Subject: Manual solder paste stencil printer for small assembly shops

Hello,

Our customers build circuit boards in batches of ten to a hundred. They want a hand-worked bench printer for solder paste that needs neither mains nor air. We expect to sell 600 a year and want to buy at about 900 euros each.

It must take our framed stencils: 370 x 470 mm, 20 to 30 mm thick, up to 1.5 kg. Boards are up to 300 x 200 mm and 0.8 to 1.6 mm thick, with 2 mm tooling holes. They may already carry parts 5 mm tall underneath. Some jobs sit in fixtures up to 70 mm thick.

Boards can arrive 4 mm out either way along both axes, and slightly skewed. The operator must be able to bring pads and apertures together within 0.05 mm, and that must survive every lift of the stencil. The squeegee presses with up to 100 N and drags with up to 50 N.

Raising the heaviest stencil should take no more than 16 N. It must stay up while the board is changed, and we would like it to stay wherever it is let go.

Closed and without a stencil, the machine must fit a bench bay of 750 x 400 mm. One person carries it to the bench, so 25 kg is the limit. Benches are up to 15 mm out of level. Paste gets everywhere and is wiped off with alcohol.

Please send us a proposal.

Regards,
Purchasing

---

**What the brief asks of the structure**

Three loads matter. The squeegee presses 100 N on the table and drags 50 N along it, and the drag also reaches whatever holds the stencil. The third load is the frame. Gripped by one edge, a 1.5 kg frame has its centre 286 mm from the hinge, so it weighs in with 1.5 × 9.81 × 0.286 = 4.2 N m. The clamp head adds about 0.8 N m.

The 0.05 mm target rules the rest: play must be small or taken up on one side.

**Choosing the layout**

| Question | Options | Outcome |
|---|---|---|
| Raising the stencil | straight lift; hinge | A straight lift carries frame and clamp, about 3 kg or 30 N, against 16 allowed. Hinge. |
| Hinge posts | beside the frame; behind it | Beside it, two 38 mm nuts and a 370 frame need 446 mm, against 400. Behind. |
| Alignment | stacked slides and turntable; one plate on three screws | Stacking adds a guide and its play for each motion, and costs more. One plate. |
| Holding the frame up | full counterweight; brake; both | See below. |
| Base | casting; thick plate; folded sheet | A 20 mm steel plate of 528 x 300 alone weighs 25 kg. A casting needs a pattern. Folded sheet. |

**Keeping the frame up without making it heavy**

A full counterweight on a 213 mm arm needs about 2.4 kg, and would throw the clamp open once the frame is out. A brake alone makes the hand lift both the frame and the friction.

I combine them. A 0.36 kg weight on a rod, swung back, would take off 0.6 N m and leave 4.4. A brake that holds this everywhere would need 2 × 4.4 / 0.52 = 16.9 N at the front edge, which is too much, and one of 3 N m would let frames over about 1 kg sink. So the weight is 1 kg: with 0.64 kg more at 133 mm behind the shaft, 4.4 - 0.64 × 9.81 × 0.133 = 3.6 N m is left. That is with the frame level, where it pulls hardest. I set the brake to 4 N m: (3.6 + 4) / 0.52 = 14.6 N.

Reaching out level, weight and rod pull with 2.3 N m on the root block. Its M8 set screw, tightened to 8 N m, presses on the shaft with about 5 kN, and friction of 0.15 holds 2 × 0.15 × 5000 × 0.005 = 7.5 N m.

The brake is a slit bronze shoe round the 10 mm hinge shaft. Disc springs give an estimated 890 N at the screw. Single ones would be pressed nearly flat by that, so they are nested in pairs, three pairs in series. The lever ratio of 20.75 to 5.75 turns the 890 N into 3.2 kN on the shaft, and 2 × 0.125 × 3210 × 0.005 = 4 N m, greased. Whether the greased shoe stays between 3.6 and 16 × 0.52 - 3.6 = 4.7 N m is still to be tested.

**A hinge that returns to the same place**

The shaft runs in four 608 bearings, two in each pivot block. The near pair locates it endways. The far pair floats 0.5 mm each way, so the posts' spacing does not load the balls.

Each block is pinched between two round nuts on an M22 post. The nuts' cones seat in the block's countersinks and centre it at any height. For a 70 mm fixture the shaft stands 135 mm above the deck. Drawn lengthwise, the squeegee puts 25 N on each post, and an 18.9 mm thread core bends 0.016 mm there. An M16 post would bend 0.06 mm and use up the whole tolerance. Drawn across, it bends the near post alone by 0.032 mm and also swings the frame: 50 × 286 / 260 = 55 N on each post, one forward and one back. Together that is over 0.05 mm at the board, so over such a fixture it must run lengthwise; with a board on the table's own supports the posts are shorter and it stays under 0.03 mm. Whether every job allows that is a question for the buyer; if not, the posts must be stiffer.

The frame is gripped in an aluminium channel by four M8 screws with swivelling discs. At a hard 4 N m each, they load the 6 mm lip with 10 kN, 16.5 mm from its root: 165,000 / (264 × 6² / 6) = 104 MPa. Even doubled by the notch at the 0.5 mm root radius, that stays under the 240 MPa or so at which 6061-T6 yields.

**Moving the table, then locking it**

The table lies on eight pads. Two screws in the near wall shift it across or, turned opposite ways, skew it. One in the end wall shifts it lengthwise. At 0.75 mm a turn, 0.05 mm is 24 degrees of knob. Each screw drives a sliding nut with an upright pin in a slot under the table. A spring behind the nut keeps thread and collar on one face.

One knob locks the table from below. At 1 N m it pulls about 830 N, pressing the table on two phenolic pads 45 mm either side of the stud. With friction of 0.3 they hold 0.3 × 830 × 0.045 = 11 N m. A drag of 50 N along the table's middle gives 50 × 0.13 = 6.5 N m.

**The table and what stands on it**

The table is aluminium, since steel would add about 6.5 kg and break the mass limit. Its 12 mm is 4.5 for the drive slots, 5.5 for the blind holes above them and 2 between. The blind holes keep paste out of the drives.

Boards rest 17.4 mm up. Apart from the supports, the tallest thing beneath is a locator's screw head at 11.8 mm, which leaves 5.6. Two bars beside the board support the foil. They are 18.2 high, flush with a 0.8 board, and four 0.2 shims bring them flush with a 1.6 one.

**Pieces and how they are made at 600 a year**

| Pieces | Material | Process, and what it asks |
|---|---|---|
| Base | S235, 3 mm | laser, fold, weld, powder coat; corner reliefs, seats machined after welding |
| Rails, ribs | S235, 8 mm | laser from one plate thickness |
| Table, bars, locators, flanges, housings | 6061-T6 | milled, anodised; round slot ends |
| Posts, height nuts, weight, spacers | 11SMnPb30 | turned |
| Shaft, rod, adjuster screws | C45 | turned from bright bar; shaft also ground |
| Blocks, arms, root block | S235 | milled, zinc plated |
| Channel | 6061-T6 | extruded and sawn; milling it from solid would turn half the bar to chips |
| Brake shoe | phosphor bronze | milled; bored before it is slit |
| Travelling nuts, support pins | brass | turned |
| Adjuster knobs; table pads | 6061-T6; acetal and phenolic laminate | turned |
| Lock plate, foot bosses; bar shims | S235; stainless steel 304 | laser |
| Adjuster springs; buffer of the open stop | spring steel; PU rubber | coiled; sawn from tube |

Feet, star knobs, thrust pads, bearings, bushes, disc springs, pins and screws are catalogue parts.

**Order of assembly**

1. Weld ribs, rails and foot bosses into the base, machine the seats, coat, then fit feet and pads.
2. Shut spring and nut into each housing with the drive pin. Hold the housing behind its wall and add screw, flange and knob.
3. Lower the table on the pins and fit the lock.
4. Fit posts and lower nuts.
5. Build the hinge head on the bench and lower it over the posts. Add upper nuts, rod and weight.
6. Fit shims, bars, locators and support pins.

**Check against the brief**

| Target | Verdict |
|---|---|
| Frames 370 x 470, 20 to 30 thick | met: the open-ended channel takes the 370 edge; 38 mm under the raised discs |
| Boards 300 x 200, 0.8 to 1.6 thick | met: up to 342 mm between bars; flush at both thicknesses |
| 2 mm tooling holes | open: the pins are 2 mm too, so their fit must be chosen once the buyer gives the holes' tolerance |
| 5 mm parts underneath | met: 5.6 over the locator screws |
| 70 mm fixtures | met: 80 |
| 4 mm either way, some skew | met: 5 mm; skew 2.2 degrees when centred, but only 0.4 when already 4 mm across |
| 0.05 mm, kept after lifting | to be tested; the table has 0.04 play on its pins until locked |
| 100 N press, 50 N drag | to be tested; by calculation it holds until the drag acts about 90 mm beyond the table's centre line, on the side away from the lock; drawn across over a 70 mm fixture, the posts give too much |
| 16 N to raise | to be tested: 14.6 N by calculation; the shoe's friction is a guess |
| Stays up while open | met: fully open, rod and weight pull back with about 1.9 N m, a 1.5 kg frame and the clamp forward with 1.1, so it leans on its stop even without the brake |
| Stays wherever let go | to be tested: by calculation the brake holds 4 N m against the 3.6 that a 1.5 kg frame leaves at most; the shoe's friction is a guess |
| 750 x 400 bay | met: 570 x 349, or about 640 long with the rod set back for a heavy frame |
| 25 kg | met: 23.3 kg |
| 15 mm levelling | met: 20 either way |
| No mains or air | met |
| Paste and alcohol | to be tested on paint and plastics |
| 900 euros | not costed; folded base, single-plate alignment and extruded channel serve it |

The rod sweeps about 200 mm behind the base when the clamp opens, and that space must stay free. The open machine is then about 766 mm long, 16 more than the bay, so we must ask the buyer if there is room beyond it; if not, the rod must be shorter.

design.py (build123d, millimetres) builds the pieces and their assembly, and ends with product, the parts list, where each made piece names the folder of its shop programs. Its other words: bodies: what moves as one, the first standing still; joins: how the copies of a body hold; joints: a tree, each at 0 in the pose drawn; after: joints that move first; holds_by: the pair that keeps a setting, or hand, or load; flexible: thin and springy; stops: copies that meet at the end of a range; loops: pins that close a linkage; couples: gears, screws, belts and cables; followers: pushed along until they touch; springs: their two ends; order: each copy with the way it comes from, and how far; show: about six seconds of the product at work; comes_out: pulls right out; along: threaded on before the wire is fixed; carries: the load of its use; yearly: how many are made in a year; spec: the ratings, loads, sizes and flows of such a product. Part 1 of 2:

FILE: design.py
"""Manual solder paste stencil printer: a 400 x 300 table under a hinged frame clamp with a counterweight."""
from math import cos, dist, radians, sin, sqrt

from build123d import *
from build123d import SkipClean


EDGE = 0.5  # usual chamfer
PLAY = 0.04  # running and slip fits, off the shaft
PRESS = 0.02  # dowels in their reamed holes
FLAT = 1  # depth of the flats under set screws
M4, M5, M6, M8, M10 = 4, 5, 6, 8, 10
PITCH = {M4: 0.7, M5: 0.8, M6: 1, M8: 1.25, M10: 1.5}
CLEAR = {M4: 4.5, M5: 5.5, M6: 6.6, M8: 9}
WASHER = {M4: (9, 4.3, 0.8), M8: (16, 8.4, 1.6)}  # outside, bore, thickness
SMALL_WASHER_T, WASHER_T, LOCK_WASHER_T = WASHER[M4][2], WASHER[M8][2], 2
HEAD_SEAT = {M4: (8, 4), M5: (10, 5.5)}  # diameter and depth for ISO 4762 heads

# Base; x and y count from the middle of the table
DECK_Z = 103
BASE_L, BASE_W, BASE_H, BASE_FRONT = 528, 300, 48, 200
BASE_X = BASE_FRONT - BASE_L / 2
SHEET, BEND_R, CORNER_GAP = 3, 3, 0.5
FOLD = SHEET + BEND_R
RELIEF_W, RELIEF_L = SHEET, FOLD + SHEET / 2  # corner reliefs
PLATE, RAIL_W, WELD_GAP = 8, 80, 0.5  # sole rails and ribs
BOSS_D, BOSS_T = 18, 5  # foot bosses
RAIL_Z = DECK_Z - BASE_H
RAIL_TOP, BOSS_Z = RAIL_Z + PLATE, RAIL_Z - BOSS_T
RAIL_Y, RAIL_WINDOW = (BASE_W - RAIL_W) / 2 - SHEET, (56, 30)  # a finger holds each adjuster housing through it
RIB_XS, RIB_NOTCH = (-255, -45, 45), (26, 4)  # two ribs flank the table lock and carry its pull
FOOT_XS, FOOT_Y = (-280, 180), 130
FOOT_D, FOOT_PAD_H, FOOT_HEX_Z, FOOT_NUT_H, FOOT_H = 35, 3, 18, 8.4, 80

# Table and board tooling
TABLE_L, TABLE_W, TABLE_T = 400, 300, 12
HOLE_D, HOLE_DX, HOLE_DY, COLUMNS, ROWS = 4, 9, 10, 41, 27
PAD_D, PAD_T, PAD_BORE, PAD_NECK_D, BARB_D, BARB_L = 22, 2.5, 14, 15.9, 16.6, 1.5
PAD_HOLE, PAD_SEAT_D, PAD_SEAT_DEPTH, PAD_Y = 16, 23, 1, 130  # seats are cut level after welding
PAD_NECK_L = SHEET - PAD_SEAT_DEPTH + 0.1  # the barb catches just under the painted deck
PADS = [(x, y) for x in (-165, *RIB_XS[1:], 165) for y in (-PAD_Y, PAD_Y)]
LOCK_PADS = [(x, -PAD_Y) for x in RIB_XS[1:]]  # they grip: 1 N m on the lock knob holds 11 N m on the table
SLIDE_PADS = [at for at in PADS if at not in LOCK_PADS]
PAD_Z = DECK_Z - PAD_SEAT_DEPTH
TABLE_Z = PAD_Z + PAD_T + TABLE_T
REST_H, THINNEST_BOARD = 17.4, 0.8  # height of the locators and support pins
SHIM_T, SHIMS = 0.2, 4  # under each bar, to bring it flush with the board: none for 0.8, all four for 1.6
BAR_W, BAR_H, BAR_XS, BAR_SCREW_Y = 18, REST_H + THINNEST_BOARD, (-36, 108), 130
BAR_TOP = BAR_H + SHIMS * SHIM_T
BAR_SINK = 0.3  # the ISO 10642 heads lie this far under the foil
BAR_SINK_D = 2.24 * M4 + 2 * BAR_SINK
LOCATOR_L, LOCATOR_W, LOCATOR_FOOT, LOCATOR_POST = 66, 10, 7, 6
LOCATOR_SLOT = (12, 52)
LOCATORS = [(36, 26, -90), (72, 26, -90), (0, 55, 90), (36, 55, 90), (72, 55, 90)]  # x, y, heading of the foot
LOCATOR_ROW = {-90: -10, 90: 100}  # the hole row that takes the screw
TIP_D, TIP_L, TIP_PROUD = 2, 6, THINNEST_BOARD - 0.1  # ISO 2338 pin, ends under the top face of any board
TIP_HOLE, TIP_HOLE_L = 2.03, TIP_L - TIP_PROUD + 0.5  # the pin seats where the reamer stops
PIN_D, PIN_COLLAR_D, PIN_COLLAR_H, PIN_SPIGOT_L = 3, 5, 1.5, 5
PINS = [(x, y) for x in (-HOLE_DX, 0) for y in range(-60, 40, HOLE_DY)]

# Table lock
LOCK_AT = (0, -PAD_Y)
LOCK_WINDOW = (27, 17)  # clears the stud with all three adjusters at their ends
LOCK_PLATE_D, STUD_L, STUD_SINK = 32, 75, 1  # the stud stays in the table, so only the knob's thread is worked

# Adjusters; lengths count outward from the wall. Each nut slides like a plunger in its housing and carries the screw's
# inner end; a spring behind it keeps the thread on one flank and the collar on the bush
ADJUST_X, ADJUST_DROP, ADJUST_PITCH, TRAVEL = 130, 12, 0.75, 5
FLANGE_L, FLANGE_H, FLANGE_T, FLANGE_SCREWS, FLANGE_SLOT = 38, 19, 8, 27, 3
KNOB_D, KNOB_L, NECK_D, NECK_L, KNOB_BORE_L = 27, 22, 22, 10, 20  # knurled grip
KNOB_POSE = -120  # the set screw, from straight down
BUSH_D, BUSH_L, BUSH_RIM_D, BUSH_RIM_T = 10, 5.5, 15, 1  # ISO 3547 flanged bush
WALL_HOLE, COLLAR_D, COLLAR_T, COLLAR_ROOM_D, COLLAR_ROOM_L = 9, 12, 2, 15.5, 3.4
COLLAR_AT = COLLAR_ROOM_L - BUSH_RIM_T - COLLAR_T  # clear of the painted wall
ADJUST_IN, ADJUST_OUT, ADJUST_THREAD, ADJUST_FLAT_L = 25, 26, 23, 8
RUNNER_D, RUNNER_L, RUNNER_TAP_L, RUNNER_PIN_AT = 14, 38, 24, 31  # travelling nut
RUNNER_IN = SHEET + 1 + TRAVEL
DRIVE_D, DRIVE_L, DRIVE_H = 8, 22, 17.5  # ISO 2338 pin, and its top over the screw's axis
DRIVE_SLOT_L, DRIVE_SLOT_DEPTH, GUIDE_W, DECK_SLOT = 26, 4.5, 8.2, (20, 9)
SPRING_D, SPRING_WIRE, SPRING_L, SPRING_FREE, SPRING_COILS = 13, 1.4, 21, 35, 7  # 32 to 68 N
HOUSING_BORE_L = RUNNER_IN - SHEET + RUNNER_L + SPRING_L
HOUSING_L, HOUSING_H, HOUSING_TAP_L, GUIDE_DEPTH = HOUSING_BORE_L + 5, 17, 12, 3.5
DRIVE_IN = RUNNER_IN + RUNNER_PIN_AT
KNOB_AT = FLANGE_T + WASHER_T
WALLS = [  # on the walls, under the deck: z points outward, y up
    Plane((-ADJUST_X, -BASE_W / 2, -ADJUST_DROP), (1, 0, 0), (0, -1, 0)),
    Plane((ADJUST_X, -BASE_W / 2, -ADJUST_DROP), (1, 0, 0), (0, -1, 0)),
    Plane((BASE_FRONT, 0, -ADJUST_DROP), (0, 1, 0), (1, 0, 0)),
]
DRIVES = [  # x and y of each drive pin, and the heading of its screw
    (-ADJUST_X, DRIVE_IN - BASE_W / 2, 90), (ADJUST_X, DRIVE_IN - BASE_W / 2, 90), (BASE_FRONT - DRIVE_IN, 0, 0)]

# Table holes
GRID = [((i - COLUMNS // 2) * HOLE_DX, (j - ROWS // 2) * HOLE_DY) for i in range(COLUMNS) for j in range(ROWS)]
BLIND_R, BLIND_L = 21, PIN_SPIGOT_L + 0.5  # holes over the drives are blind, to keep paste out of them
BLIND = [at for at in GRID if any(dist(at, drive[:2]) < BLIND_R for drive in DRIVES)]
THROUGH = [at for at in GRID if at not in BLIND]
TAPPED_DX, TAPPED_ROWS = 4 * HOLE_DX, (10, 40, 70, 100, 130)  # M4 holes among the plain ones
TAPPED = [(x, y) for x, y in THROUGH if x % TAPPED_DX == 0 and abs(y) in TAPPED_ROWS and (x, y) not in [*PINS, LOCK_AT]]

# Posts and hinge
POST_X, POST_Y, POST_D, POST_PITCH, POST_L = -304, 130, 22, 2.5, 236  # ISO metric M22
POST_CHAMFER = 1.5
POST_SEAT_D, POST_SEAT, POST_TAP_L = 21.2, 1, 22  # the rail seat is cut through the deck hole after welding
POST_FOOT_D, POST_FOOT_L = 21, 3  # the spigot that stands in the seat
POST_Z, POST_SCREW_Z = RAIL_TOP - POST_SEAT, RAIL_Z - WASHER_T - LOCK_WASHER_T
POST_PLAIN = DECK_Z - POST_Z  # the plain shank fits the reamed deck hole
BEARING_BORE, BEARING_D, BEARING_W, RACE_D, SHIELD_D = 8, 22, 7, 12.5, 19  # bearing 608, shielded, in H7 seats
BLOCK_END, BLOCK_W, BLOCK_H, REACH = 14, 32, 30, 19  # REACH: from post to shaft
BLOCK_BORE, BLOCK_HOLE, BLOCK_SINK_D, NUT_SINK = 13.5, 22.5, 26, 1.5  # the nuts' cones centre the block
NUT_D, NUT_H, NUT_CONE = 38, 25.5, 4.5  # outside the block
# The shaft nuts clamp the inner rings on spacers. The near one is faced to take out the bearings' end play;
# the far one lets its pair float 0.5 each way in the block, so the posts' spacing does not load the balls
BLOCK_LAND = BLOCK_W - 2 * BEARING_W
SPACER_D, SPACER_BORE, BEARING_GAPS = 12, 8.2, (BLOCK_LAND, BLOCK_LAND + 1)
SHAFT_D, SHAFT_L, SHAFT_THREAD_L, SHAFT_FLAT_L = 10, 314, 12.5, 12
SHOULDER_YS = [POST_Y - gap / 2 - BEARING_W for gap in BEARING_GAPS]  # near, far

# Hinge brake: a slit shoe on the near block grips the shaft itself, so it has no backlash; x and z count from the shaft.
# 890 N on its screw gives 4 N m, greased. With the rod swung back and the weight out, a frame of 1.5 kg pulls with
# 3.6 N m at most, so it stays where it is let go, and it lifts with 15 N at its front edge
SHOE_BRIDGE = 1.5  # joins the jaws ahead of the shaft; thin, so that they close on it easily
SHOE_W, SHOE_H, SHOE_FRONT, SHOE_JAW, SHOE_TAIL, SLIT = 15, 22, SHAFT_D / 2 + SHOE_BRIDGE, -23, -34, 1.5
PINCH_X, ANCHOR_AT, ANCHOR_TAP_L = -15, (-29, -6), 6.5
DISH_D, DISH_BORE, DISH_T, DISH_H, DISHES = 15, 5.2, 0.7, 1.06, 6  # DIN 2093, each 1.25 high when free
DISH_PAIR_H = DISH_H + DISH_T  # nested in pairs; an odd number of pairs ends with an inner rim under the screw's head

# Frame clamp, level; x and z count from the shaft
ARM_Y, ARM_T, ARM_BACK, ARM_KNEE, ARM_HEEL = 77, 25, -14, (23, -10), -48
CHANNEL_L, CHANNEL_BACK, CHANNEL_FRONT, CHANNEL_TOP, CHANNEL_BOTTOM = 264, 42.5, 76.5, 8, -58
WEB, TOP_FLANGE, LIP, CHANNEL_R = 9, 16, 6, 0.5
WEB_SCREW_ZS = (-18, -40)
DOWEL_D, DOWEL_L, DOWEL_Z, DOWEL_HOLE_L = 6, 20, -1, 11  # ISO 2338 m6 in H7, shut in both holes
DOWEL_SCREW_X = CHANNEL_BACK + 5
CLAMP_X, CLAMP_YS, CLAMP_KNOB_Z, CLAMP_SCREW_L = 68, (-93, -31, 31, 93), 36, 65
DISC_D, DISC_H, DISC_RIM, DISC_TOP_D = 20, 6, 2, 10
DISC_BORE, DISC_FLOOR = 6.2, 2
POINT_D, POINT_L, GROOVE_D, GROOVE_W = 6, 4.5, 5.4, 1.2  # the screw's thrust point
RING_D, RING_WIRE, RING_AT = 7, 0.8, 2.5  # the disc snaps on, and comes off when wound against the flange
DROOP, OPEN = 30, 87  # lowered empty, the lip meets the deck; open, the channel stays 3 degrees off the posts
BUFFER_D, BUFFER_BORE, BUFFER_L, BUFFER_Y = 14, 5.8, 10, 120  # open stop: it meets the far upper nut's side
BUFFER_OFF = sqrt(((NUT_D + BUFFER_D) / 2)**2 - (POST_Y - BUFFER_Y)**2) - REACH  # open, this far ahead of the shaft
BUFFER_Z = ((CHANNEL_BACK - BUFFER_L) * cos(radians(OPEN)) - BUFFER_OFF) / sin(radians(OPEN))
SHAFT_Z = (DECK_Z + CHANNEL_R + (CHANNEL_FRONT - CHANNEL_R) * sin(radians(DROOP))
           - (CHANNEL_BOTTOM + CHANNEL_R) * cos(radians(DROOP)))

# Counterweight; z counts from the shaft, along the rod
ROD_LEAN, ROD_D, ROD_FOOT, ROD_L, ROD_SEAT_L = 26.5, 10, 12, 227, 21
ROOT_W, ROOT_BOTTOM, ROOT_TOP, ROOT_SCREW_Z = 25, -9, 32, 26
WEIGHT_D, WEIGHT_L, WEIGHT_Z, WEIGHT_BORE = 57, 52, 148, 10.2  # 1 kg
WEIGHT_TURN, WEIGHT_SCREW_L = 146, 30
ROD_TURN = (-75, 166)  # slackened, the root block turns on the round shaft until the rod meets channel or bench
ROD_SWING = 35  # its setting for a heavy frame; open, the weight still clears base and bench

# Bought star knobs
CLAMP_KNOB_D, SMALL_KNOB_D = 45, 35
STAR_RIM_Z, STAR_RIM_H, STAR_CROWN, HUB_D, SCREW_CHAMFER = 13, 7, 3, 15, 0.8
INSERT_L, INSERT_HEAD = 16, 5  # depth of the stud or thread in the knob, and a stud's moulded-in hexagon

SIDES = (-1, 1)
UP = (Align.CENTER, Align.CENTER, Align.MIN)
DOWN = (Align.CENTER, Align.CENTER, Align.MAX)


def end_edges(piece):
    levels = piece.edges().group_by(Axis.Z)
    return levels[0] + levels[-1]


def folded_section(width):
    """The deck with a wall folded down at each side."""
    with BuildSketch() as section:
        with Locations((0, -BASE_H)):
            RectangleRounded(width, 2 * BASE_H, FOLD)
            RectangleRounded(width - 2 * SHEET, 2 * (BASE_H - SHEET), BEND_R, mode=Mode.SUBTRACT)
            Rectangle(width, BASE_H, align=(Align.CENTER, Align.MAX), mode=Mode.SUBTRACT)
    return section.sketch


def make_base():
    with BuildPart() as base:
        with BuildSketch(Plane.YZ.offset(BASE_X)):
            add(folded_section(BASE_W))
        extrude(amount=BASE_L / 2, both=True)
        # The end walls fold in between the side walls, with a relief at each corner
        with Locations((BASE_X, 0)), GridLocations(BASE_L - RELIEF_L, 0, 2, 1):
            Box(RELIEF_L, BASE_W - 2 * FOLD, SHEET, align=DOWN, mode=Mode.SUBTRACT)
        with BuildSketch(Plane.XZ), Locations((BASE_X, 0)):
            add(folded_section(BASE_L))
        extrude(amount=BASE_W / 2 - FOLD - RELIEF_W, both=True)
        with Locations((BASE_X, 0, -BASE_H)), GridLocations(BASE_L - SHEET, 0, 2, 1):
            Box(SHEET, BASE_W - 2 * (SHEET + CORNER_GAP), BASE_H - FOLD - RELIEF_W, align=UP)
        with BuildSketch():
            with Locations((POST_X, -POST_Y), (POST_X, POST_Y)):
                Circle(POST_D / 2)
            with Locations(LOCK_AT):
                SlotOverall(*LOCK_WINDOW)
            for x, y, heading in DRIVES:
                with Locations((x, y)):
                    SlotOverall(*DECK_SLOT, rotation=heading)
        extrude(amount=-SHEET, mode=Mode.SUBTRACT)
        with Locations(PADS):
            CounterBoreHole(PAD_HOLE / 2, PAD_SEAT_D / 2, PAD_SEAT_DEPTH, SHEET)
        with Locations(*WALLS):
            Hole(WALL_HOLE / 2, SHEET)
            with GridLocations(FLANGE_SCREWS, 0, 2, 1):
                Hole(CLEAR[M4] / 2, SHEET)
    return base.part


def make_rail(side):
    with BuildPart() as rail:
        with BuildSketch():
            with Locations((BASE_X, side * RAIL_Y)):
                Rectangle(BASE_L - 2 * (SHEET + WELD_GAP), RAIL_W)
            with Locations([(x, side * FOOT_Y) for x in FOOT_XS]):
                Circle(M10 / 2, mode=Mode.SUBTRACT)
            if side < 0:
                with Locations(LOCK_AT):
                    SlotOverall(*LOCK_WINDOW, mode=Mode.SUBTRACT)
                with Locations((-ADJUST_X, -RAIL_Y), (ADJUST_X, -RAIL_Y)):
                    SlotOverall(*RAIL_WINDOW, rotation=90, mode=Mode.SUBTRACT)
        extrude(amount=PLATE)
        with Locations((POST_X, side * POST_Y, PLATE)):
            CounterBoreHole(CLEAR[M8] / 2, POST_SEAT_D / 2, POST_SEAT)
    return rail.part


def make_near_rail():
    return make_rail(-1)


def make_far_rail():
    return make_rail(1)


def make_foot_boss():
    """Tapped in one with its rail, so that a foot 20 further out still has 10 of thread."""
    return make_ring(BOSS_D, M10, BOSS_T)


def make_rib():
    length = BASE_W - 2 * (SHEET + WELD_GAP)
    with BuildPart() as rib:
        with BuildSketch():
            Rectangle(length, BASE_H - SHEET - PLATE, align=(Align.CENTER, Align.MAX))
            with GridLocations(length - RIB_NOTCH[0], 0, 2, 1):  # room for the deck's bends and the pads' barbs
                Rectangle(*RIB_NOTCH, align=(Align.CENTER, Align.MAX), mode=Mode.SUBTRACT)
        extrude(amount=PLATE)
    return rib.part


def make_slide_pad():
    with BuildPart() as pad:
        Cylinder(PAD_D / 2, PAD_T, align=UP)
        Cylinder(PAD_NECK_D / 2, PAD_NECK_L, align=DOWN)
        with Locations((0, 0, -PAD_NECK_L)):
            Cone(BARB_D / 2 - EDGE, BARB_D / 2, BARB_L, align=DOWN)
        Hole(PAD_BORE / 2)
    return pad.part


def make_lock_pad():
    with BuildPart() as pad:
        Cylinder(PAD_D / 2, PAD_T, align=UP)
        Cylinder(PAD_NECK_D / 2, PAD_NECK_L, align=DOWN)
    return pad.part


def make_table():
    with BuildPart() as table:
        holes = [Wire.make_circle((M6 if at == LOCK_AT else HOLE_D) / 2, Plane(at)) for at in THROUGH]
        extrude(Face(Wire.make_rect(TABLE_L, TABLE_W), holes), TABLE_T, dir=(0, 0, -1))
        with Locations(BLIND):
            Hole(HOLE_D / 2, BLIND_L)
        with BuildSketch(Plane.XY.offset(-TABLE_T)):
            for x, y, heading in DRIVES:  # each slot lies square to its screw
                with Locations((x, y)):
                    SlotCenterToCenter(DRIVE_SLOT_L, DRIVE_D + PLAY, rotation=heading + 90)
        extrude(amount=DRIVE_SLOT_DEPTH, mode=Mode.SUBTRACT)
    band = 11 * HOLE_DY
    first, *rest = [table.part & Pos(Y=y) * Box(2 * TABLE_L, band, 4 * TABLE_T) for y in (-band, 0, band)]
    with SkipClean():
        return first + rest


def make_bar():
    with BuildPart() as bar:
        Box(TABLE_W, BAR_W, BAR_H, align=DOWN)
        with GridLocations(2 * BAR_SCREW_Y, 0, 2, 1):
            CounterSinkHole(CLEAR[M4] / 2, BAR_SINK_D / 2, counter_sink_angle=90)
    return bar.part


def make_shim():
    with BuildPart() as shim:
        Box(TABLE_W, BAR_W, SHIM_T, align=UP)
        with GridLocations(2 * BAR_SCREW_Y, 0, 2, 1):
            Hole(CLEAR[M4] / 2)
    return shim.part


def make_locator():
    with BuildPart() as locator:
        with BuildSketch(Plane.XZ):
            Rectangle(LOCATOR_L, LOCATOR_FOOT, align=Align.MIN)
            Rectangle(LOCATOR_POST, REST_H, align=Align.MIN)
        extrude(amount=LOCATOR_W / 2, both=True)
        with BuildSketch():
            SlotCenterPoint((sum(LOCATOR_SLOT) / 2, 0), (LOCATOR_SLOT[1], 0), CLEAR[M4])
        extrude(amount=LOCATOR_FOOT, mode=Mode.SUBTRACT)
        with Locations((LOCATOR_POST / 2, 0, REST_H)):
            Hole(TIP_HOLE / 2, TIP_HOLE_L)
    return locator.part


def make_support_pin():
    with BuildPart() as pin:
        Cylinder(PIN_D / 2, REST_H, align=UP)
        Cylinder(PIN_COLLAR_D / 2, PIN_COLLAR_H, align=UP)
        Cylinder(HOLE_D / 2 - PLAY, PIN_SPIGOT_L, align=DOWN)
        chamfer(end_edges(pin), EDGE)
    return pin.part


def make_lock_plate():
    return make_ring(LOCK_PLATE_D, CLEAR[M6], SHEET)


def make_housing():
    """Its slot keeps the drive pin upright and ends the travel."""
    with BuildPart() as housing:
        Box(FLANGE_L, HOUSING_H, HOUSING_L, align=DOWN)
        Hole(RUNNER_D / 2, HOUSING_BORE_L)
        with GridLocations(FLANGE_SCREWS, 0, 2, 1):
            Hole(M4 / 2, HOUSING_TAP_L)
        with Locations((0, HOUSING_H / 2)):  # clears the wall's bend
            Box(FLANGE_L, 2 * BEND_R, 2 * BEND_R, mode=Mode.SUBTRACT)
        with BuildSketch(Plane.ZX.offset(HOUSING_H / 2)), Locations((SHEET - DRIVE_IN, 0)):
            SlotOverall(2 * TRAVEL + DRIVE_D, GUIDE_W)
        extrude(amount=-GUIDE_DEPTH, mode=Mode.SUBTRACT)
    return housing.part


def make_flange():
    with BuildPart() as flange:
        Box(FLANGE_L, FLANGE_H, FLANGE_T, align=UP)
        with Locations(Plane.YX):
            CounterBoreHole(BUSH_D / 2, COLLAR_ROOM_D / 2, COLLAR_ROOM_L)
        for width, depth in (HEAD_SEAT[M4], (CLEAR[M4], FLANGE_T)):
            with BuildSketch(Plane.XY.offset(FLANGE_T)), GridLocations(FLANGE_SCREWS, 0, 2, 1):
                SlotCenterToCenter(FLANGE_SLOT, width, rotation=90)
            extrude(amount=-depth, mode=Mode.SUBTRACT)
    return flange.part


def make_adjuster_screw():
    with BuildPart() as screw:
        with Locations((0, 0, COLLAR_AT)):
            Cylinder(M8 / 2, ADJUST_IN + COLLAR_AT, align=DOWN)
            Cylinder(COLLAR_D / 2, COLLAR_T, align=UP)
        Cylinder((M8 - PLAY) / 2, ADJUST_OUT, align=UP)
        chamfer(end_edges(screw), ADJUST_PITCH)
        with Locations(Plane.XZ.offset(M8 / 2 - FLAT)), Locations((0, KNOB_AT + NECK_L / 2)):
            Box(M8, ADJUST_FLAT_L, FLAT, align=UP, mode=Mode.SUBTRACT)
    return screw.part


def make_adjuster_knob():
    with BuildPart() as knob:
        with Locations((0, 0, NECK_L)):
            Cylinder(KNOB_D / 2, KNOB_L, align=UP)
        chamfer(end_edges(knob), EDGE)
        Cylinder(NECK_D / 2, NECK_L, align=UP)
        Cylinder(M8 / 2, KNOB_BORE_L, align=UP, mode=Mode.SUBTRACT)
        with Locations(Plane.XZ.offset(NECK_D / 2)), Locations((0, NECK_L / 2)):
            Hole(M4 / 2, NECK_D / 2)
    return knob.part


def make_travelling_nut():
    with BuildPart() as nut:
        Cylinder((RUNNER_D - PLAY) / 2, RUNNER_L, align=DOWN)
        chamfer(end_edges(nut), EDGE)
        Hole(M8 / 2, RUNNER_TAP_L)
        with Locations(Plane.XZ), Locations((0, -RUNNER_PIN_AT)):
            Hole((DRIVE_D - PRESS) / 2)
    return nut.part


def make_ring(outside, bore, width):
    with BuildPart() as ring:
        Cylinder(outside / 2, width, align=UP)
        Hole(bore / 2)
    return ring.part


def make_spring():
    return make_ring(SPRING_D, SPRING_D - 2 * SPRING_WIRE, SPRING_L)


def make_post():
    with BuildPart() as post:
        Cylinder(POST_FOOT_D / 2, POST_FOOT_L, align=UP)
        with Locations((0, 0, POST_FOOT_L)):  # leads the shank into the deck hole
            Cone(POST_FOOT_D / 2, (POST_D - PLAY) / 2, EDGE, align=UP)
        with Locations((0, 0, POST_PLAIN)):
            Cylinder((POST_D - PLAY) / 2, POST_PLAIN - POST_FOOT_L - EDGE, align=DOWN)
            Cylinder(POST_D / 2, POST_L - POST_PLAIN, align=UP)
        chamfer(post.edges().sort_by(Axis.Z)[-1], POST_CHAMFER)
        chamfer(post.edges().sort_by(Axis.Z)[0], EDGE)
        Cylinder(M8 / 2, POST_TAP_L, align=UP, mode=Mode.SUBTRACT)
    return post.part


def make_height_nut():
    """z = 0 is the face of the pivot block."""
    with BuildPart() as nut:
        with Locations((0, 0, NUT_CONE)):
            Cylinder(NUT_D / 2, NUT_H - NUT_CONE, align=UP)
            chamfer(end_edges(nut), EDGE)
            Cone(BLOCK_SINK_D / 2 - NUT_SINK, BLOCK_SINK_D / 2 + NUT_CONE, NUT_SINK + NUT_CONE, align=DOWN)
        Hole(POST_D / 2)
    return nut.part


def make_pivot_block():
    with BuildPart() as block:
        with Locations((-REACH / 2, 0)):
            Box(REACH + 2 * BLOCK_END, BLOCK_W, BLOCK_H)
        for side in SIDES:
            with Locations(Plane((-REACH, 0, side * BLOCK_H / 2), z_dir=(0, 0, side))):
                CounterSinkHole(BLOCK_HOLE / 2, BLOCK_SINK_D / 2, counter_sink_angle=90)
            with Locations(Plane((0, side * BLOCK_W / 2, 0), z_dir=(0, side, 0))):
                CounterBoreHole(BLOCK_BORE / 2, BEARING_D / 2, BEARING_W)
        with Locations(Plane((ANCHOR_AT[0], BLOCK_W / 2, ANCHOR_AT[1]), z_dir=(0, 1, 0))):
            Hole(M4 / 2, ANCHOR_TAP_L)
    return block.part


def make_near_spacer():
    return make_ring(SPACER_D, SPACER_BORE, BEARING_GAPS[0])


def make_far_spacer():
    return make_ring(SPACER_D, SPACER_BORE, BEARING_GAPS[1])


def make_brake_shoe():
    with BuildPart() as shoe:
        with BuildSketch(Plane.XZ):
            with Locations((SHOE_FRONT, -SHOE_H / 2)):
                Rectangle(SHOE_FRONT - SHOE_JAW, SHOE_H, align=(Align.MAX, Align.MIN))
                Rectangle(SHOE_FRONT - SHOE_TAIL, SHOE_H / 2, align=(Align.MAX, Align.MIN))
            Rectangle(-SHOE_TAIL, SLIT, align=(Align.MAX, Align.CENTER), mode=Mode.SUBTRACT)
            Circle(SHAFT_D / 2, mode=Mode.SUBTRACT)
            with Locations(ANCHOR_AT):
                Circle(CLEAR[M4] / 2, mode=Mode.SUBTRACT)
        extrude(amount=SHOE_W / 2, both=True)
        with Locations((PINCH_X, 0, SHOE_H / 2)):
            CounterBoreHole(M5 / 2, CLEAR[M5] / 2, SHOE_H / 2)
    return shoe.part


def make_shaft():
    """z points to the near end."""
    near, far = SHOULDER_YS
    with BuildPart() as shaft:
        Cylinder(BEARING_BORE / 2, SHAFT_L)
        chamfer(end_edges(shaft), 2 * EDGE)
        with Locations((0, 0, near)):
            Cylinder((SHAFT_D - PLAY) / 2, near + far, align=DOWN)
        with Locations([((FLAT - SHAFT_D) / 2, 0, side * ARM_Y) for side in SIDES]):
            Box(FLAT, SHAFT_D, SHAFT_FLAT_L, mode=Mode.SUBTRACT)  # flats for the arms
    return shaft.part


def make_arm():
    knee_x, knee_z = ARM_KNEE
    with BuildPart() as arm:
        with BuildSketch(Plane.XZ) as outline:
            Polygon((ARM_BACK, CHANNEL_TOP), (ARM_BACK, knee_z), ARM_KNEE, (knee_x, ARM_HEEL),
                    (CHANNEL_BACK, ARM_HEEL), (CHANNEL_BACK, CHANNEL_TOP), align=None)
            Circle(SHAFT_D / 2, mode=Mode.SUBTRACT)
        extrude(amount=ARM_T / 2, both=True)
        with Locations(Plane.ZY.offset(-ARM_BACK)):
            Hole(M8 / 2, -ARM_BACK)
        with Locations(Plane.YZ.offset(CHANNEL_BACK)):
            with Locations([(0, z) for z in WEB_SCREW_ZS]):
                Hole(M5 / 2)
            with Locations((0, DOWEL_Z)):
                Hole(DOWEL_D / 2, DOWEL_HOLE_L)
    return arm.part


def make_channel():
    width, height = CHANNEL_FRONT - CHANNEL_BACK, CHANNEL_TOP - CHANNEL_BOTTOM
    seat_d, seat_depth = HEAD_SEAT[M5]
    with BuildPart() as channel:
        with BuildSketch(Plane.XZ) as section:
            with Locations((CHANNEL_BACK, CHANNEL_BOTTOM)):
                Rectangle(width, height, align=Align.MIN)
                with Locations((WEB, LIP)):
                    Rectangle(width, height - LIP - TOP_FLANGE, align=Align.MIN, mode=Mode.SUBTRACT)
            fillet(section.vertices(), CHANNEL_R)
        extrude(amount=CHANNEL_L / 2, both=True)
        with Locations([(CLAMP_X, y, CHANNEL_TOP) for y in CLAMP_YS]):
            Hole(M8 / 2, TOP_FLANGE)
        for y in (-ARM_Y, ARM_Y):
            with Locations(Plane.YZ.offset(CHANNEL_BACK + WEB)), Locations([(y, z) for z in WEB_SCREW_ZS]):
                CounterBoreHole(CLEAR[M5] / 2, seat_d / 2, seat_depth)
            with Locations(Plane((CHANNEL_BACK, y, DOWEL_Z), z_dir=(-1, 0, 0))):
                Hole(DOWEL_D / 2, DOWEL_HOLE_L)
            with Locations((DOWEL_SCREW_X, y, CHANNEL_TOP)):
                Hole(M5 / 2, CHANNEL_TOP - DOWEL_Z)
        with Locations(Plane((CHANNEL_BACK, BUFFER_Y, BUFFER_Z), z_dir=(-1, 0, 0))):
            Hole((DOWEL_D - PRESS) / 2, DOWEL_HOLE_L)
    return channel.part


def make_buffer():
    return make_ring(BUFFER_D, BUFFER_BORE, BUFFER_L)


def make_root_block():
    with BuildPart() as block:
        with Locations((0, 0, ROOT_TOP)):
            Box(ROOT_W, ROOT_W, ROOT_TOP - ROOT_BOTTOM, align=DOWN)
            Hole(ROD_D / 2, ROOT_TOP - ROD_FOOT)
        with Locations(Plane.XZ):
            Hole(SHAFT_D / 2)
        for z, d in ((0, M8), (ROOT_SCREW_Z, M4)):
            with Locations(Plane((-ROOT_W / 2, 0, z), z_dir=(-1, 0, 0))):
                Hole(d / 2, ROOT_W / 2)
    return block.part


def make_rod():
    with BuildPart() as rod:
        Cylinder((ROD_D - PLAY) / 2, ROD_L, align=UP)
        with Locations((0, 0, ROD_L)):
            Cylinder(ROD_D / 2, ROD_L - ROD_SEAT_L, align=DOWN)
        chamfer(end_edges(rod), EDGE)
    return rod.part


def make_weight():
    with BuildPart() as weight:
        Cylinder(WEIGHT_D / 2, WEIGHT_L)
        chamfer(end_edges(weight), EDGE)
        Hole(WEIGHT_BORE / 2)
        with Locations(Plane.YZ.offset(WEIGHT_D / 2)):
            Hole(M6 / 2, WEIGHT_D / 2)
    return weight.part


# Bought parts
def make_foot():
    with BuildPart() as foot:
        with Locations((0, 0, FOOT_PAD_H)):
            Cylinder(FOOT_D / 2, 9, align=UP)
        chamfer(foot.edges().sort_by(Axis.Z)[-1], 2.5)
        fillet(foot.edges().filter_by(GeomType.CIRCLE).sort_by(Axis.Z)[1:], 3)
        with BuildSketch(Plane.XY.offset(FOOT_PAD_H)):
            RegularPolygon(8, 6, major_radius=False)
        extrude(amount=FOOT_HEX_Z - FOOT_PAD_H)
        with Locations((0, 0, FOOT_HEX_Z)):
            Cylinder(M10 / 2, FOOT_H - FOOT_HEX_Z, align=UP)
    return foot.part


def make_foot_pad():
    with BuildPart() as pad:
        Cylinder(FOOT_D / 2 - 1, FOOT_PAD_H, align=UP)
        fillet(pad.edges().sort_by(Axis.Z)[0], 1)
    return pad.part


def make_star_knob(d, lobes, insert):
    rim = STAR_RIM_Z + STAR_RIM_H
    with BuildPart() as knob:
        with BuildSketch(Plane.XZ):
            with BuildLine():
                Polyline((0, rim + STAR_CROWN), (0, 0), (HUB_D / 2, 0), (HUB_D / 2 + EDGE, STAR_RIM_Z),
                         (d / 2 + EDGE, STAR_RIM_Z), (d / 2 + EDGE, rim))
                TangentArc((0, rim + STAR_CROWN), (d / 2 + EDGE, rim), tangent=(1, 0))
            make_face()
        revolve(axis=Axis.Z)
        with BuildSketch() as star:
            Circle(d / 2)
            with PolarLocations(0.58 * d, lobes):
                Circle(0.17 * d, mode=Mode.SUBTRACT)
            fillet(star.vertices(), 0.08 * d)
        extrude(amount=2 * rim, mode=Mode.INTERSECT)
        add(insert, mode=Mode.SUBTRACT)
    return knob.part


def make_stud(d, length):
    with BuildPart() as stud:
        Cylinder(d / 2, length, align=DOWN)
        chamfer(stud.edges().sort_by(Axis.Z)[0], SCREW_CHAMFER)
    return stud.part


def make_knob_screw(d, length):
    with BuildPart() as screw:
        add(Pos(Z=INSERT_L) * make_stud(d, INSERT_L + length))
        with BuildSketch(Plane.XY.offset(INSERT_L)):
            RegularPolygon(0.75 * d, 6)
        extrude(amount=-INSERT_HEAD)
    return screw.part


def make_clamp_screw():
    with BuildPart() as screw:
        add(make_knob_screw(M8, CLAMP_SCREW_L - POINT_L))
        with Locations((0, 0, -CLAMP_SCREW_L)):
            Cylinder(POINT_D / 2, POINT_L, align=UP)
        fillet(screw.edges().sort_by(Axis.Z)[0], 1)
        with Locations((0, 0, RING_AT - GROOVE_W / 2 - CLAMP_SCREW_L)):
            add(make_ring(M8, GROOVE_D, GROOVE_W), mode=Mode.SUBTRACT)
    return screw.part


def make_snap_ring():
    """z = 0 is the screw's point."""
    with BuildPart() as ring, Locations((0, 0, RING_AT)):
        Cylinder(RING_D / 2, RING_WIRE)
        Hole(RING_D / 2 - RING_WIRE)
        Box(RING_D, 2 * RING_WIRE, RING_WIRE, align=(Align.MIN, Align.CENTER, Align.CENTER), mode=Mode.SUBTRACT)
    return ring.part


def make_pressure_disc():
    """z = 0 is the screw's point."""
    top = DISC_H - DISC_FLOOR
    with BuildPart() as disc:
        with BuildSketch(Plane.XZ):
            Polygon((0, top), (0, -DISC_FLOOR), (DISC_D / 2, -DISC_FLOOR), (DISC_D / 2, DISC_RIM - DISC_FLOOR),
                    (DISC_TOP_D / 2, top), align=None)
        revolve(axis=Axis.Z)
        Cylinder(DISC_BORE / 2, top, align=UP, mode=Mode.SUBTRACT)
        with Locations((0, 0, RING_AT)):
            Cylinder(DISC_BORE / 2 + RING_WIRE, RING_WIRE, mode=Mode.SUBTRACT)
    return disc.part


def make_bush():
    with BuildPart() as bush:
        Cylinder(BUSH_D / 2, BUSH_L, align=UP)
        Cylinder(BUSH_RIM_D / 2, BUSH_RIM_T, align=UP)
        Hole(M8 / 2)
    return bush.part


def make_outer_ring():
    with BuildPart() as ring:
        add(make_ring(BEARING_D, RACE_D + 0.6, BEARING_W))
        with Locations((0, 0, 0), (0, 0, BEARING_W)):  # the shields lie under the faces
            Cylinder(SHIELD_D / 2, EDGE, mode=Mode.SUBTRACT)
    return ring.part


def make_disc_spring():
    with BuildPart() as spring:
        with BuildSketch(Plane.XZ):
            Polygon((DISH_D / 2, 0), (DISH_D / 2, DISH_T), (DISH_BORE / 2, DISH_H), (DISH_BORE / 2, DISH_H - DISH_T), align=None)
        revolve(axis=Axis.Z)
    return spring.part


def make_dowel(d, length):
    with BuildPart() as dowel:
        Cylinder(d / 2, length, align=UP)
        chamfer(end_edges(dowel), d / 10)
    return dowel.part


def make_cap_screw(d, length):
    head_d, key = {M4: (7, 3), M5: (8.5, 4), M8: (13, 6)}[d]
    with BuildPart() as screw:
        Cylinder(head_d / 2, d, align=UP)
        Cylinder(d / 2, length, align=DOWN)
        chamfer(end_edges(screw), d / 10)
        with BuildSketch(Plane.XY.offset(d)):
            RegularPolygon(key / 2, 6, major_radius=False)
        extrude(amount=-0.55 * d, mode=Mode.SUBTRACT)
    return screw.part


def make_sunk_screw(d, length):
    with BuildPart() as screw:
        Cone(d / 2, 1.12 * d, 0.62 * d, align=DOWN)
        Cylinder(d / 2, length, align=DOWN)
        with BuildSketch():
            RegularPolygon(0.31 * d, 6, major_radius=False)
        extrude(amount=-0.44 * d, mode=Mode.SUBTRACT)
    return screw.part


def make_set_screw(d, length):
    with BuildPart() as screw:
        Cylinder(d / 2, length, align=DOWN)
        chamfer(screw.edges().sort_by(Axis.Z)[0], d / 10)
        with BuildSketch():
            RegularPolygon(d / 4, 6, major_radius=False)
        extrude(amount=-d / 2, mode=Mode.SUBTRACT)
    return screw.part


def make_hex_nut(d, flats, height, collar=0):
    with BuildPart() as nut:
        Cylinder(flats / 2 + 1.5, height, align=UP)
        chamfer(end_edges(nut), 1.5)
        with BuildSketch():
            RegularPolygon(flats / 2, 6, major_radius=False)
        extrude(amount=height, mode=Mode.INTERSECT)
        if collar:
            with Locations((0, 0, height)):
                Cone(0.47 * flats, 0.4 * flats, collar, align=UP)
        Hole(d / 2)
    return nut.part

# Places
FLIP = Rot(X=180)
DECK, TABLE = Pos(Z=DECK_Z), Pos(Z=TABLE_Z)
FEET = [Pos(x, side * FOOT_Y) for x in FOOT_XS for side in SIDES]
POSTS = [Pos(POST_X, side * POST_Y) for side in SIDES]
ADJUSTERS = [DECK * wall.location for wall in WALLS]
SPINDLES = [at * Rot(Z=KNOB_POSE) for at in ADJUSTERS]
KNOB_SCREWS = [at * Pos(Z=KNOB_AT + NECK_L / 2) * Rot(X=90) for at in SPINDLES]
LOCK = Pos(*LOCK_AT, RAIL_Z - SHEET)
BARS = [TABLE * Pos(X=x) * Rot(Z=90) for x in BAR_XS]
LOCATOR_PLACES = [TABLE * Pos(x, y) * Rot(Z=heading) for x, y, heading in LOCATORS]
LOCATOR_SCREWS = [TABLE * Pos(x, LOCATOR_ROW[heading], LOCATOR_FOOT) for x, y, heading in LOCATORS]
PIVOT = Pos(POST_X + REACH, 0, SHAFT_Z)
CLAMP, ROOT = PIVOT * Rot(Y=DROOP), PIVOT * Rot(Y=ROD_LEAN)
SHOULDERS = [CLAMP * Rot(X=-90 * side) * Pos(Z=y) for side, y in zip(SIDES, SHOULDER_YS)]  # z points outward
OUTER_SEATS = [at * Pos(Z=BEARING_W + gap) for at, gap in zip(SHOULDERS, BEARING_GAPS)]
SHOE = PIVOT * Pos(Y=(BLOCK_W + SHOE_W) / 2 + SMALL_WASHER_T - POST_Y)
PINCH = SHOE * Pos(PINCH_X, 0, SHOE_H / 2)
ANCHOR = SHOE * Pos(ANCHOR_AT[0], SHOE_W / 2, ANCHOR_AT[1]) * Rot(X=-90)
BUFFER = CLAMP * Pos(CHANNEL_BACK - BUFFER_L, BUFFER_Y, BUFFER_Z) * Rot(Y=90)
CLAMP_SCREWS = [CLAMP * Pos(CLAMP_X, y, CLAMP_KNOB_Z) for y in CLAMP_YS]
WEIGHT = ROOT * Pos(Z=WEIGHT_Z + WEIGHT_L / 2) * Rot(Z=WEIGHT_TURN)
WEIGHT_SCREW = WEIGHT * Rot(Y=90) * Pos(Z=ROD_D / 2 + WEIGHT_SCREW_L)
HUBS = [place * Rot(Y=-90) for place in (CLAMP * Pos(Y=-ARM_Y), CLAMP * Pos(Y=ARM_Y), ROOT)]  # z points to the rear

if __name__ == "__main__":
    rib, boss, foot, foot_pad, pad = make_rib(), make_foot_boss(), make_foot(), make_foot_pad(), make_slide_pad()
    bar, locator, pin = make_bar(), make_locator(), make_support_pin()
    flange, adjuster, knob, runner = make_flange(), make_adjuster_screw(), make_adjuster_knob(), make_travelling_nut()
    post, height_nut, block, arm = make_post(), make_height_nut(), make_pivot_block(), make_arm()
    clamp_screw, weight_screw, disc = make_clamp_screw(), make_knob_screw(M6, WEIGHT_SCREW_L), make_pressure_disc()
    clamp_knob, shim, housing = make_star_knob(CLAMP_KNOB_D, 7, clamp_screw), make_shim(), make_housing()
    web_seat = CHANNEL_BACK + WEB - HEAD_SEAT[M5][1]
    assembly = Compound(children=[
        DECK * make_base(),  # Base-1
        Pos(Z=RAIL_Z) * make_near_rail(),  # Near rail-1
        Pos(Z=RAIL_Z) * make_far_rail(),  # Far rail-1
        *[DECK * Pos(x - PLATE / 2, 0, -SHEET) * Plane.YZ.location * rib for x in RIB_XS],  # Rib
        *[at * Pos(Z=BOSS_Z) * boss for at in FEET],  # Foot boss
        *[at * foot for at in FEET],  # Foot
        *[at * foot_pad for at in FEET],  # Foot pad
        *[at * Pos(Z=FOOT_HEX_Z) * Rot(Z=30) * make_hex_nut(M10, 16, FOOT_NUT_H) for at in FEET],  # Foot nut
        *[Pos(*at, PAD_Z) * pad for at in SLIDE_PADS],  # Slide pad
        *[Pos(*at, PAD_Z) * make_lock_pad() for at in LOCK_PADS],  # Lock pad
        TABLE * make_table(),  # Table-1
        *[at * Pos(Z=n * SHIM_T) * shim for n in range(SHIMS) for at in BARS],  # Bar shim
        *[at * Pos(Z=BAR_TOP) * bar for at in BARS],  # Bar
        *[TABLE * Pos(x, side * BAR_SCREW_Y, BAR_TOP - BAR_SINK) * make_sunk_screw(M4, 25)
          for x in BAR_XS for side in SIDES],  # Bar screw
        *[at * locator for at in LOCATOR_PLACES],  # Locator
        *[at * Pos(LOCATOR_POST / 2, 0, REST_H + TIP_PROUD - TIP_L) * make_dowel(TIP_D, TIP_L)
          for at in LOCATOR_PLACES],  # Locating pin
        *[at * make_ring(*WASHER[M4]) for at in LOCATOR_SCREWS],  # Locator washer
        *[at * Pos(Z=SMALL_WASHER_T) * make_cap_screw(M4, 16) for at in LOCATOR_SCREWS],  # Locator screw
        *[TABLE * Pos(*at) * pin for at in PINS],  # Support pin
        TABLE * Pos(*LOCK_AT, -STUD_SINK) * make_stud(M6, STUD_L),  # Lock stud-1
        LOCK * make_lock_plate(),  # Lock plate-1
        LOCK * FLIP * make_star_knob(SMALL_KNOB_D, 6, Cylinder(M6 / 2, INSERT_L, align=UP)),  # Lock knob-1
        *[at * flange for at in ADJUSTERS],  # Flange
        *[at * Pos(Z=COLLAR_AT + COLLAR_T) * make_bush() for at in ADJUSTERS],  # Bush
        *[at * Pos(Z=-SHEET) * housing for at in ADJUSTERS],  # Adjuster housing
        *[at * Pos(side * FLANGE_SCREWS / 2, 0, FLANGE_T - HEAD_SEAT[M4][1]) * make_cap_screw(M4, 16)
          for at in ADJUSTERS for side in SIDES],  # Flange screw
        *[at * adjuster for at in SPINDLES],  # Adjuster screw
        *[at * Pos(Z=FLANGE_T) * make_ring(*WASHER[M8]) for at in ADJUSTERS],  # Thrust washer
        *[at * Pos(Z=KNOB_AT) * knob for at in SPINDLES],  # Adjuster knob
        *[at * Pos(Z=M8 / 2 - FLAT + 8) * make_set_screw(M4, 8) for at in KNOB_SCREWS],  # Knob set screw
        *[at * Pos(Z=-RUNNER_IN) * runner for at in ADJUSTERS],  # Travelling nut
        *[at * Pos(0, DRIVE_H, -DRIVE_IN) * Rot(X=90) * make_dowel(DRIVE_D, DRIVE_L) for at in ADJUSTERS],  # Drive pin
        *[at * Pos(Z=-SHEET - HOUSING_BORE_L) * make_spring() for at in ADJUSTERS],  # Spring
        *[at * Pos(Z=POST_Z) * post for at in POSTS],  # Post
        *[at * Pos(Z=RAIL_Z - WASHER_T) * make_ring(*WASHER[M8]) for at in POSTS],  # Post washer
        *[at * Pos(Z=POST_SCREW_Z) * make_ring(14.8, 8.2, LOCK_WASHER_T) for at in POSTS],  # Post lock washer
        *[at * Pos(Z=POST_SCREW_Z) * FLIP * make_cap_screw(M8, 25) for at in POSTS],  # Post screw
        *[at * Pos(Z=SHAFT_Z - BLOCK_H / 2) * FLIP * height_nut for at in POSTS],  # Height nut
        *[at * Pos(Z=SHAFT_Z + BLOCK_H / 2) * height_nut for at in POSTS],  # Height nut
        *[PIVOT * Pos(Y=side * POST_Y) * block for side in SIDES],  # Pivot block
        *[at * make_outer_ring() for at in SHOULDERS + OUTER_SEATS],  # Bearing outer ring
        *[at * make_ring(RACE_D, BEARING_BORE, BEARING_W) for at in SHOULDERS + OUTER_SEATS],  # Bearing inner ring
        SHOULDERS[0] * Pos(Z=BEARING_W) * make_near_spacer(),  # Near spacer-1
        SHOULDERS[1] * Pos(Z=BEARING_W) * make_far_spacer(),  # Far spacer-1
        *[at * Pos(Z=BEARING_W) * Rot(Z=30) * make_hex_nut(M8, 13, 6.8, 2.4) for at in OUTER_SEATS],  # Shaft nut
        SHOE * make_brake_shoe(),  # Brake shoe-1
        *[PINCH * Pos(Z=n // 2 * DISH_PAIR_H + n % 2 * DISH_T + n // 2 % 2 * DISH_H) * Rot(X=180 * (n // 2)) * make_disc_spring()
          for n in range(DISHES)],  # Disc spring
        PINCH * Pos(Z=DISHES // 2 * DISH_PAIR_H) * make_cap_screw(M5, 25),  # Brake screw-1
        ANCHOR * Pos(Z=-SHOE_W) * FLIP * make_ring(*WASHER[M4]),  # Anchor washer-1
        ANCHOR * make_cap_screw(M4, 20),  # Anchor screw-1
        CLAMP * Rot(X=90) * make_shaft(),  # Shaft-1
        *[CLAMP * Pos(Y=side * ARM_Y) * arm for side in SIDES],  # Arm
        *[at * Pos(Z=SHAFT_D / 2 - flat + 8) * make_set_screw(M8, 8)
          for at, flat in zip(HUBS, (FLAT, FLAT, PLAY / 2))],  # Shaft set screw
        CLAMP * make_channel(),  # Channel-1
        *[CLAMP * Pos(web_seat, side * ARM_Y, z) * Rot(Y=90) * make_cap_screw(M5, 16)
          for side in SIDES for z in WEB_SCREW_ZS],  # Web screw
        *[CLAMP * Pos(CHANNEL_BACK - DOWEL_L / 2, side * ARM_Y, DOWEL_Z) * Rot(Y=90) * make_dowel(DOWEL_D, DOWEL_L)
          for side in SIDES],  # Dowel
        *[CLAMP * Pos(DOWEL_SCREW_X, side * ARM_Y, CHANNEL_TOP) * make_set_screw(M5, 6) for side in SIDES],  # Dowel set screw
        BUFFER * make_dowel(DOWEL_D, DOWEL_L),  # Stop pin-1
        BUFFER * make_buffer(),  # Buffer-1
        *[at * clamp_screw for at in CLAMP_SCREWS],  # Clamp screw
        *[at * clamp_knob for at in CLAMP_SCREWS],  # Clamp knob
        *[at * Pos(Z=-CLAMP_SCREW_L) * disc for at in CLAMP_SCREWS],  # Pressure disc
        *[at * Pos(Z=-CLAMP_SCREW_L) * make_snap_ring() for at in CLAMP_SCREWS],  # Snap ring
        ROOT * make_root_block(),  # Root block-1
        ROOT * Pos(Z=ROD_FOOT) * make_rod(),  # Rod-1
        ROOT * Pos(-ROD_D / 2 - 12, 0, ROOT_SCREW_Z) * Rot(Y=-90) * make_cap_screw(M4, 12),  # Rod screw-1
        WEIGHT * make_weight(),  # Weight-1
        WEIGHT_SCREW * weight_screw,  # Weight screw-1
        WEIGHT_SCREW * make_star_knob(SMALL_KNOB_D, 6, weight_screw),  # Weight knob-1
    ])


def point(place, z=0):
    return list((place * Pos(Z=z)).position)


def way(place, x=0, z=1):
    return list((place * Pos(x, 0, z)).position - place.position)


def copies(name, count):
    return [f"{name}-{n}" for n in range(1, count + 1)]


def made(folder, material, finish, *threads):
    return {"folder": folder, "material": material, "finish": finish, "threads": list(threads)}


def thread(male, d, pitch, start, end):
    return {"male": male, "d": d, "pitch": pitch, "from": start, "to": end}


def screw_joint(name, on, place, pitch, stroke, **more):
    """A screw joint along the place's z, with its stroke in mm."""
    return {"name": name, "type": "screw", "on": on, "moves": name, "at": point(place), "axis": way(place),
            "pitch": pitch, "range": [360 * mm / pitch for mm in stroke], **more}


def put(names, source, travel):
    return {"put": names, "from": source, "travel": travel}


STEEL, FREE_STEEL, SHAFT_STEEL = "mild steel S235", "free-cutting steel 11SMnPb30", "steel C45"  # C45 as bright drawn bar
STAINLESS, ALUMINIUM, BRASS, BRONZE = "stainless steel 304", "aluminium 6061-T6", "brass C360", "phosphor bronze"
ACETAL, LAMINATE = "acetal (POM)", "phenolic laminate"
WHITE, YELLOW = "white paint", "brass-coloured zinc"  # powder coat, and yellow passivated zinc
ABOVE, BELOW, NEAR, FAR = [0, 0, 1], [0, 0, -1], [0, -1, 0], [0, 1, 0]
FOIL_Z, THICKEST_WORK = SHAFT_Z + CHANNEL_BOTTOM + LIP, 80
PRINT_HEIGHT = TABLE_Z + BAR_TOP - FOIL_Z  # this lays the foil on the bars
LOWER, RAISE = DECK_Z + NUT_H + BLOCK_H / 2 - SHAFT_Z, TABLE_Z + THICKEST_WORK - FOIL_Z  # lowest: nuts on the deck
NUT_TURN = 360 / POST_PITCH
DISC_Z = CLAMP_KNOB_Z - CLAMP_SCREW_L - DISC_FLOOR
CLAMP_STROKE = (CHANNEL_BOTTOM + LIP - DISC_Z, CHANNEL_TOP - TOP_FLANGE - DISC_H - DISC_Z)
# A foot levels 20 either way and leaves its boss at 30; its range runs on over the whole stud
FOOT_STROKE = (FOOT_HEX_Z - FOOT_H - 1, DECK_Z - SHEET - FOOT_H)
KNOB_TURN = 360 * TRAVEL / ADJUST_PITCH
UNLOCKED = {"lock": -180}
NUTS_OFF = {"nut 3": RAISE * NUT_TURN, "nut 4": RAISE * NUT_TURN, "lift": 2 * DROOP}
NUTS_DOWN = {"nut 1": LOWER * NUT_TURN, "nut 2": LOWER * NUT_TURN, "lift": 2 * DROOP}
LEVELLING_FOOT = "levelling foot M10, base 35, 80 high"
CLAMP_STAR = "star knob screw 45, M8 x 65, plated steel with hardened thrust point"
WEIGHT_STAR = "star knob screw 35, M6 x 30, plated steel"
THRUST_PAD = "swivel thrust pad 20 for M8, hardened, with snap ring"
RAILS, LOCATOR_NS = ["Near rail-1", "Far rail-1"], range(1, len(LOCATORS) + 1)

product = {
    "name": "Manual solder paste stencil printer",
    "yearly": 600,
    "pieces": {
        "Base": made("base", STEEL, WHITE),
        "Near rail": made("near_rail", STEEL, WHITE),
        "Far rail": made("far_rail", STEEL, WHITE),
        "Rib": made("rib", STEEL, WHITE),
        "Foot boss": made("foot_boss", STEEL, WHITE),
        "Slide pad": made("slide_pad", ACETAL, "white plastic"),
        "Lock pad": made("lock_pad", LAMINATE, "brown plastic"),
        "Table": made("table", ALUMINIUM, "aluminium", thread(False, M6, PITCH[M6], [*LOCK_AT, -TABLE_T], [*LOCK_AT, 0])),
        "Bar": made("bar", ALUMINIUM, "aluminium"),
        "Bar shim": made("bar_shim", STAINLESS, "stainless steel"),
        "Locator": made("locator", ALUMINIUM, "aluminium"),
        "Support pin": made("support_pin", BRASS, "brass"),
        "Lock plate": made("lock_plate", STEEL, "zinc steel"),
        "Flange": made("flange", ALUMINIUM, "aluminium"),
        "Adjuster housing": made("adjuster_housing", ALUMINIUM, "aluminium"),
        "Adjuster screw": made("adjuster_screw", SHAFT_STEEL, "blackened steel",
                               thread(True, M8, ADJUST_PITCH, [0, 0, -ADJUST_IN], [0, 0, ADJUST_THREAD - ADJUST_IN])),
        "Adjuster knob": made("adjuster_knob", ALUMINIUM, "aluminium"),
        "Travelling nut": made("travelling_nut", BRASS, "brass",
                               thread(False, M8, ADJUST_PITCH, [0, 0, 0], [0, 0, 1 - RUNNER_TAP_L])),
        "Spring": made("spring", "spring steel", "steel"),
        "Post": made("post", FREE_STEEL, "zinc steel", thread(True, POST_D, POST_PITCH, [0, 0, POST_PLAIN], [0, 0, POST_L])),
        "Height nut": made("height_nut", FREE_STEEL, YELLOW, thread(False, POST_D, POST_PITCH, [0, 0, -NUT_SINK], [0, 0, NUT_H])),
        "Pivot block": made("pivot_block", STEEL, YELLOW),
        "Near spacer": made("near_spacer", FREE_STEEL, "blackened steel"),
        "Far spacer": made("far_spacer", FREE_STEEL, "blackened steel"),
        "Brake shoe": made("brake_shoe", BRONZE, "bronze"),
        "Shaft": made("shaft", SHAFT_STEEL, "blackened steel"),
        "Arm": made("arm", STEEL, YELLOW),
        "Channel": made("channel", ALUMINIUM, "black anodised", *[
            thread(False, M8, PITCH[M8], [CLAMP_X, y, CHANNEL_TOP], [CLAMP_X, y, CHANNEL_TOP - TOP_FLANGE]) for y in CLAMP_YS]),
        "Buffer": made("buffer", "rubber PU", "black rubber"),
        "Root block": made("root_block", STEEL, YELLOW),
        "Rod": made("rod", SHAFT_STEEL, "chrome"),
        "Weight": made("weight", FREE_STEEL, YELLOW, thread(False, M6, PITCH[M6], [WEIGHT_D / 2, 0, 0], [ROD_D / 2, 0, 0])),
        "Clamp knob": {"bought": CLAMP_STAR, "finish": "black plastic", "material": "bakelite", "grams": 18},
        "Clamp screw": {"bought": CLAMP_STAR, "finish": "zinc steel", "material": "steel", "grams": 30,
                        "threads": [thread(True, M8, PITCH[M8], [0, 0, POINT_L - CLAMP_SCREW_L], [0, 0, 0])]},
        "Pressure disc": {"bought": THRUST_PAD, "finish": "nickel", "material": "steel", "grams": 10},
        "Snap ring": {"bought": THRUST_PAD, "finish": "steel", "material": "spring steel", "grams": 0.1, "flexible": True},
        "Weight knob": {"bought": WEIGHT_STAR, "finish": "black plastic", "material": "bakelite", "grams": 12},
        "Weight screw": {"bought": WEIGHT_STAR, "finish": "zinc steel", "material": "steel", "grams": 10,
                         "threads": [thread(True, M6, PITCH[M6], [0, 0, -WEIGHT_SCREW_L], [0, 0, 0])]},
        "Lock knob": {"bought": "star knob 35 with M6 brass insert", "finish": "black plastic", "material": "bakelite", "grams": 16,
                      "threads": [thread(False, M6, PITCH[M6], [0, 0, 0], [0, 0, INSERT_L])]},
        "Lock stud": {"bought": "ROD M6x75", "finish": "blackened steel"},
        "Bush": {"bought": "flanged plain bush ISO 3547 8 x 10 x 5.5, PTFE lined", "finish": "bronze", "material": "bronze", "grams": 2},
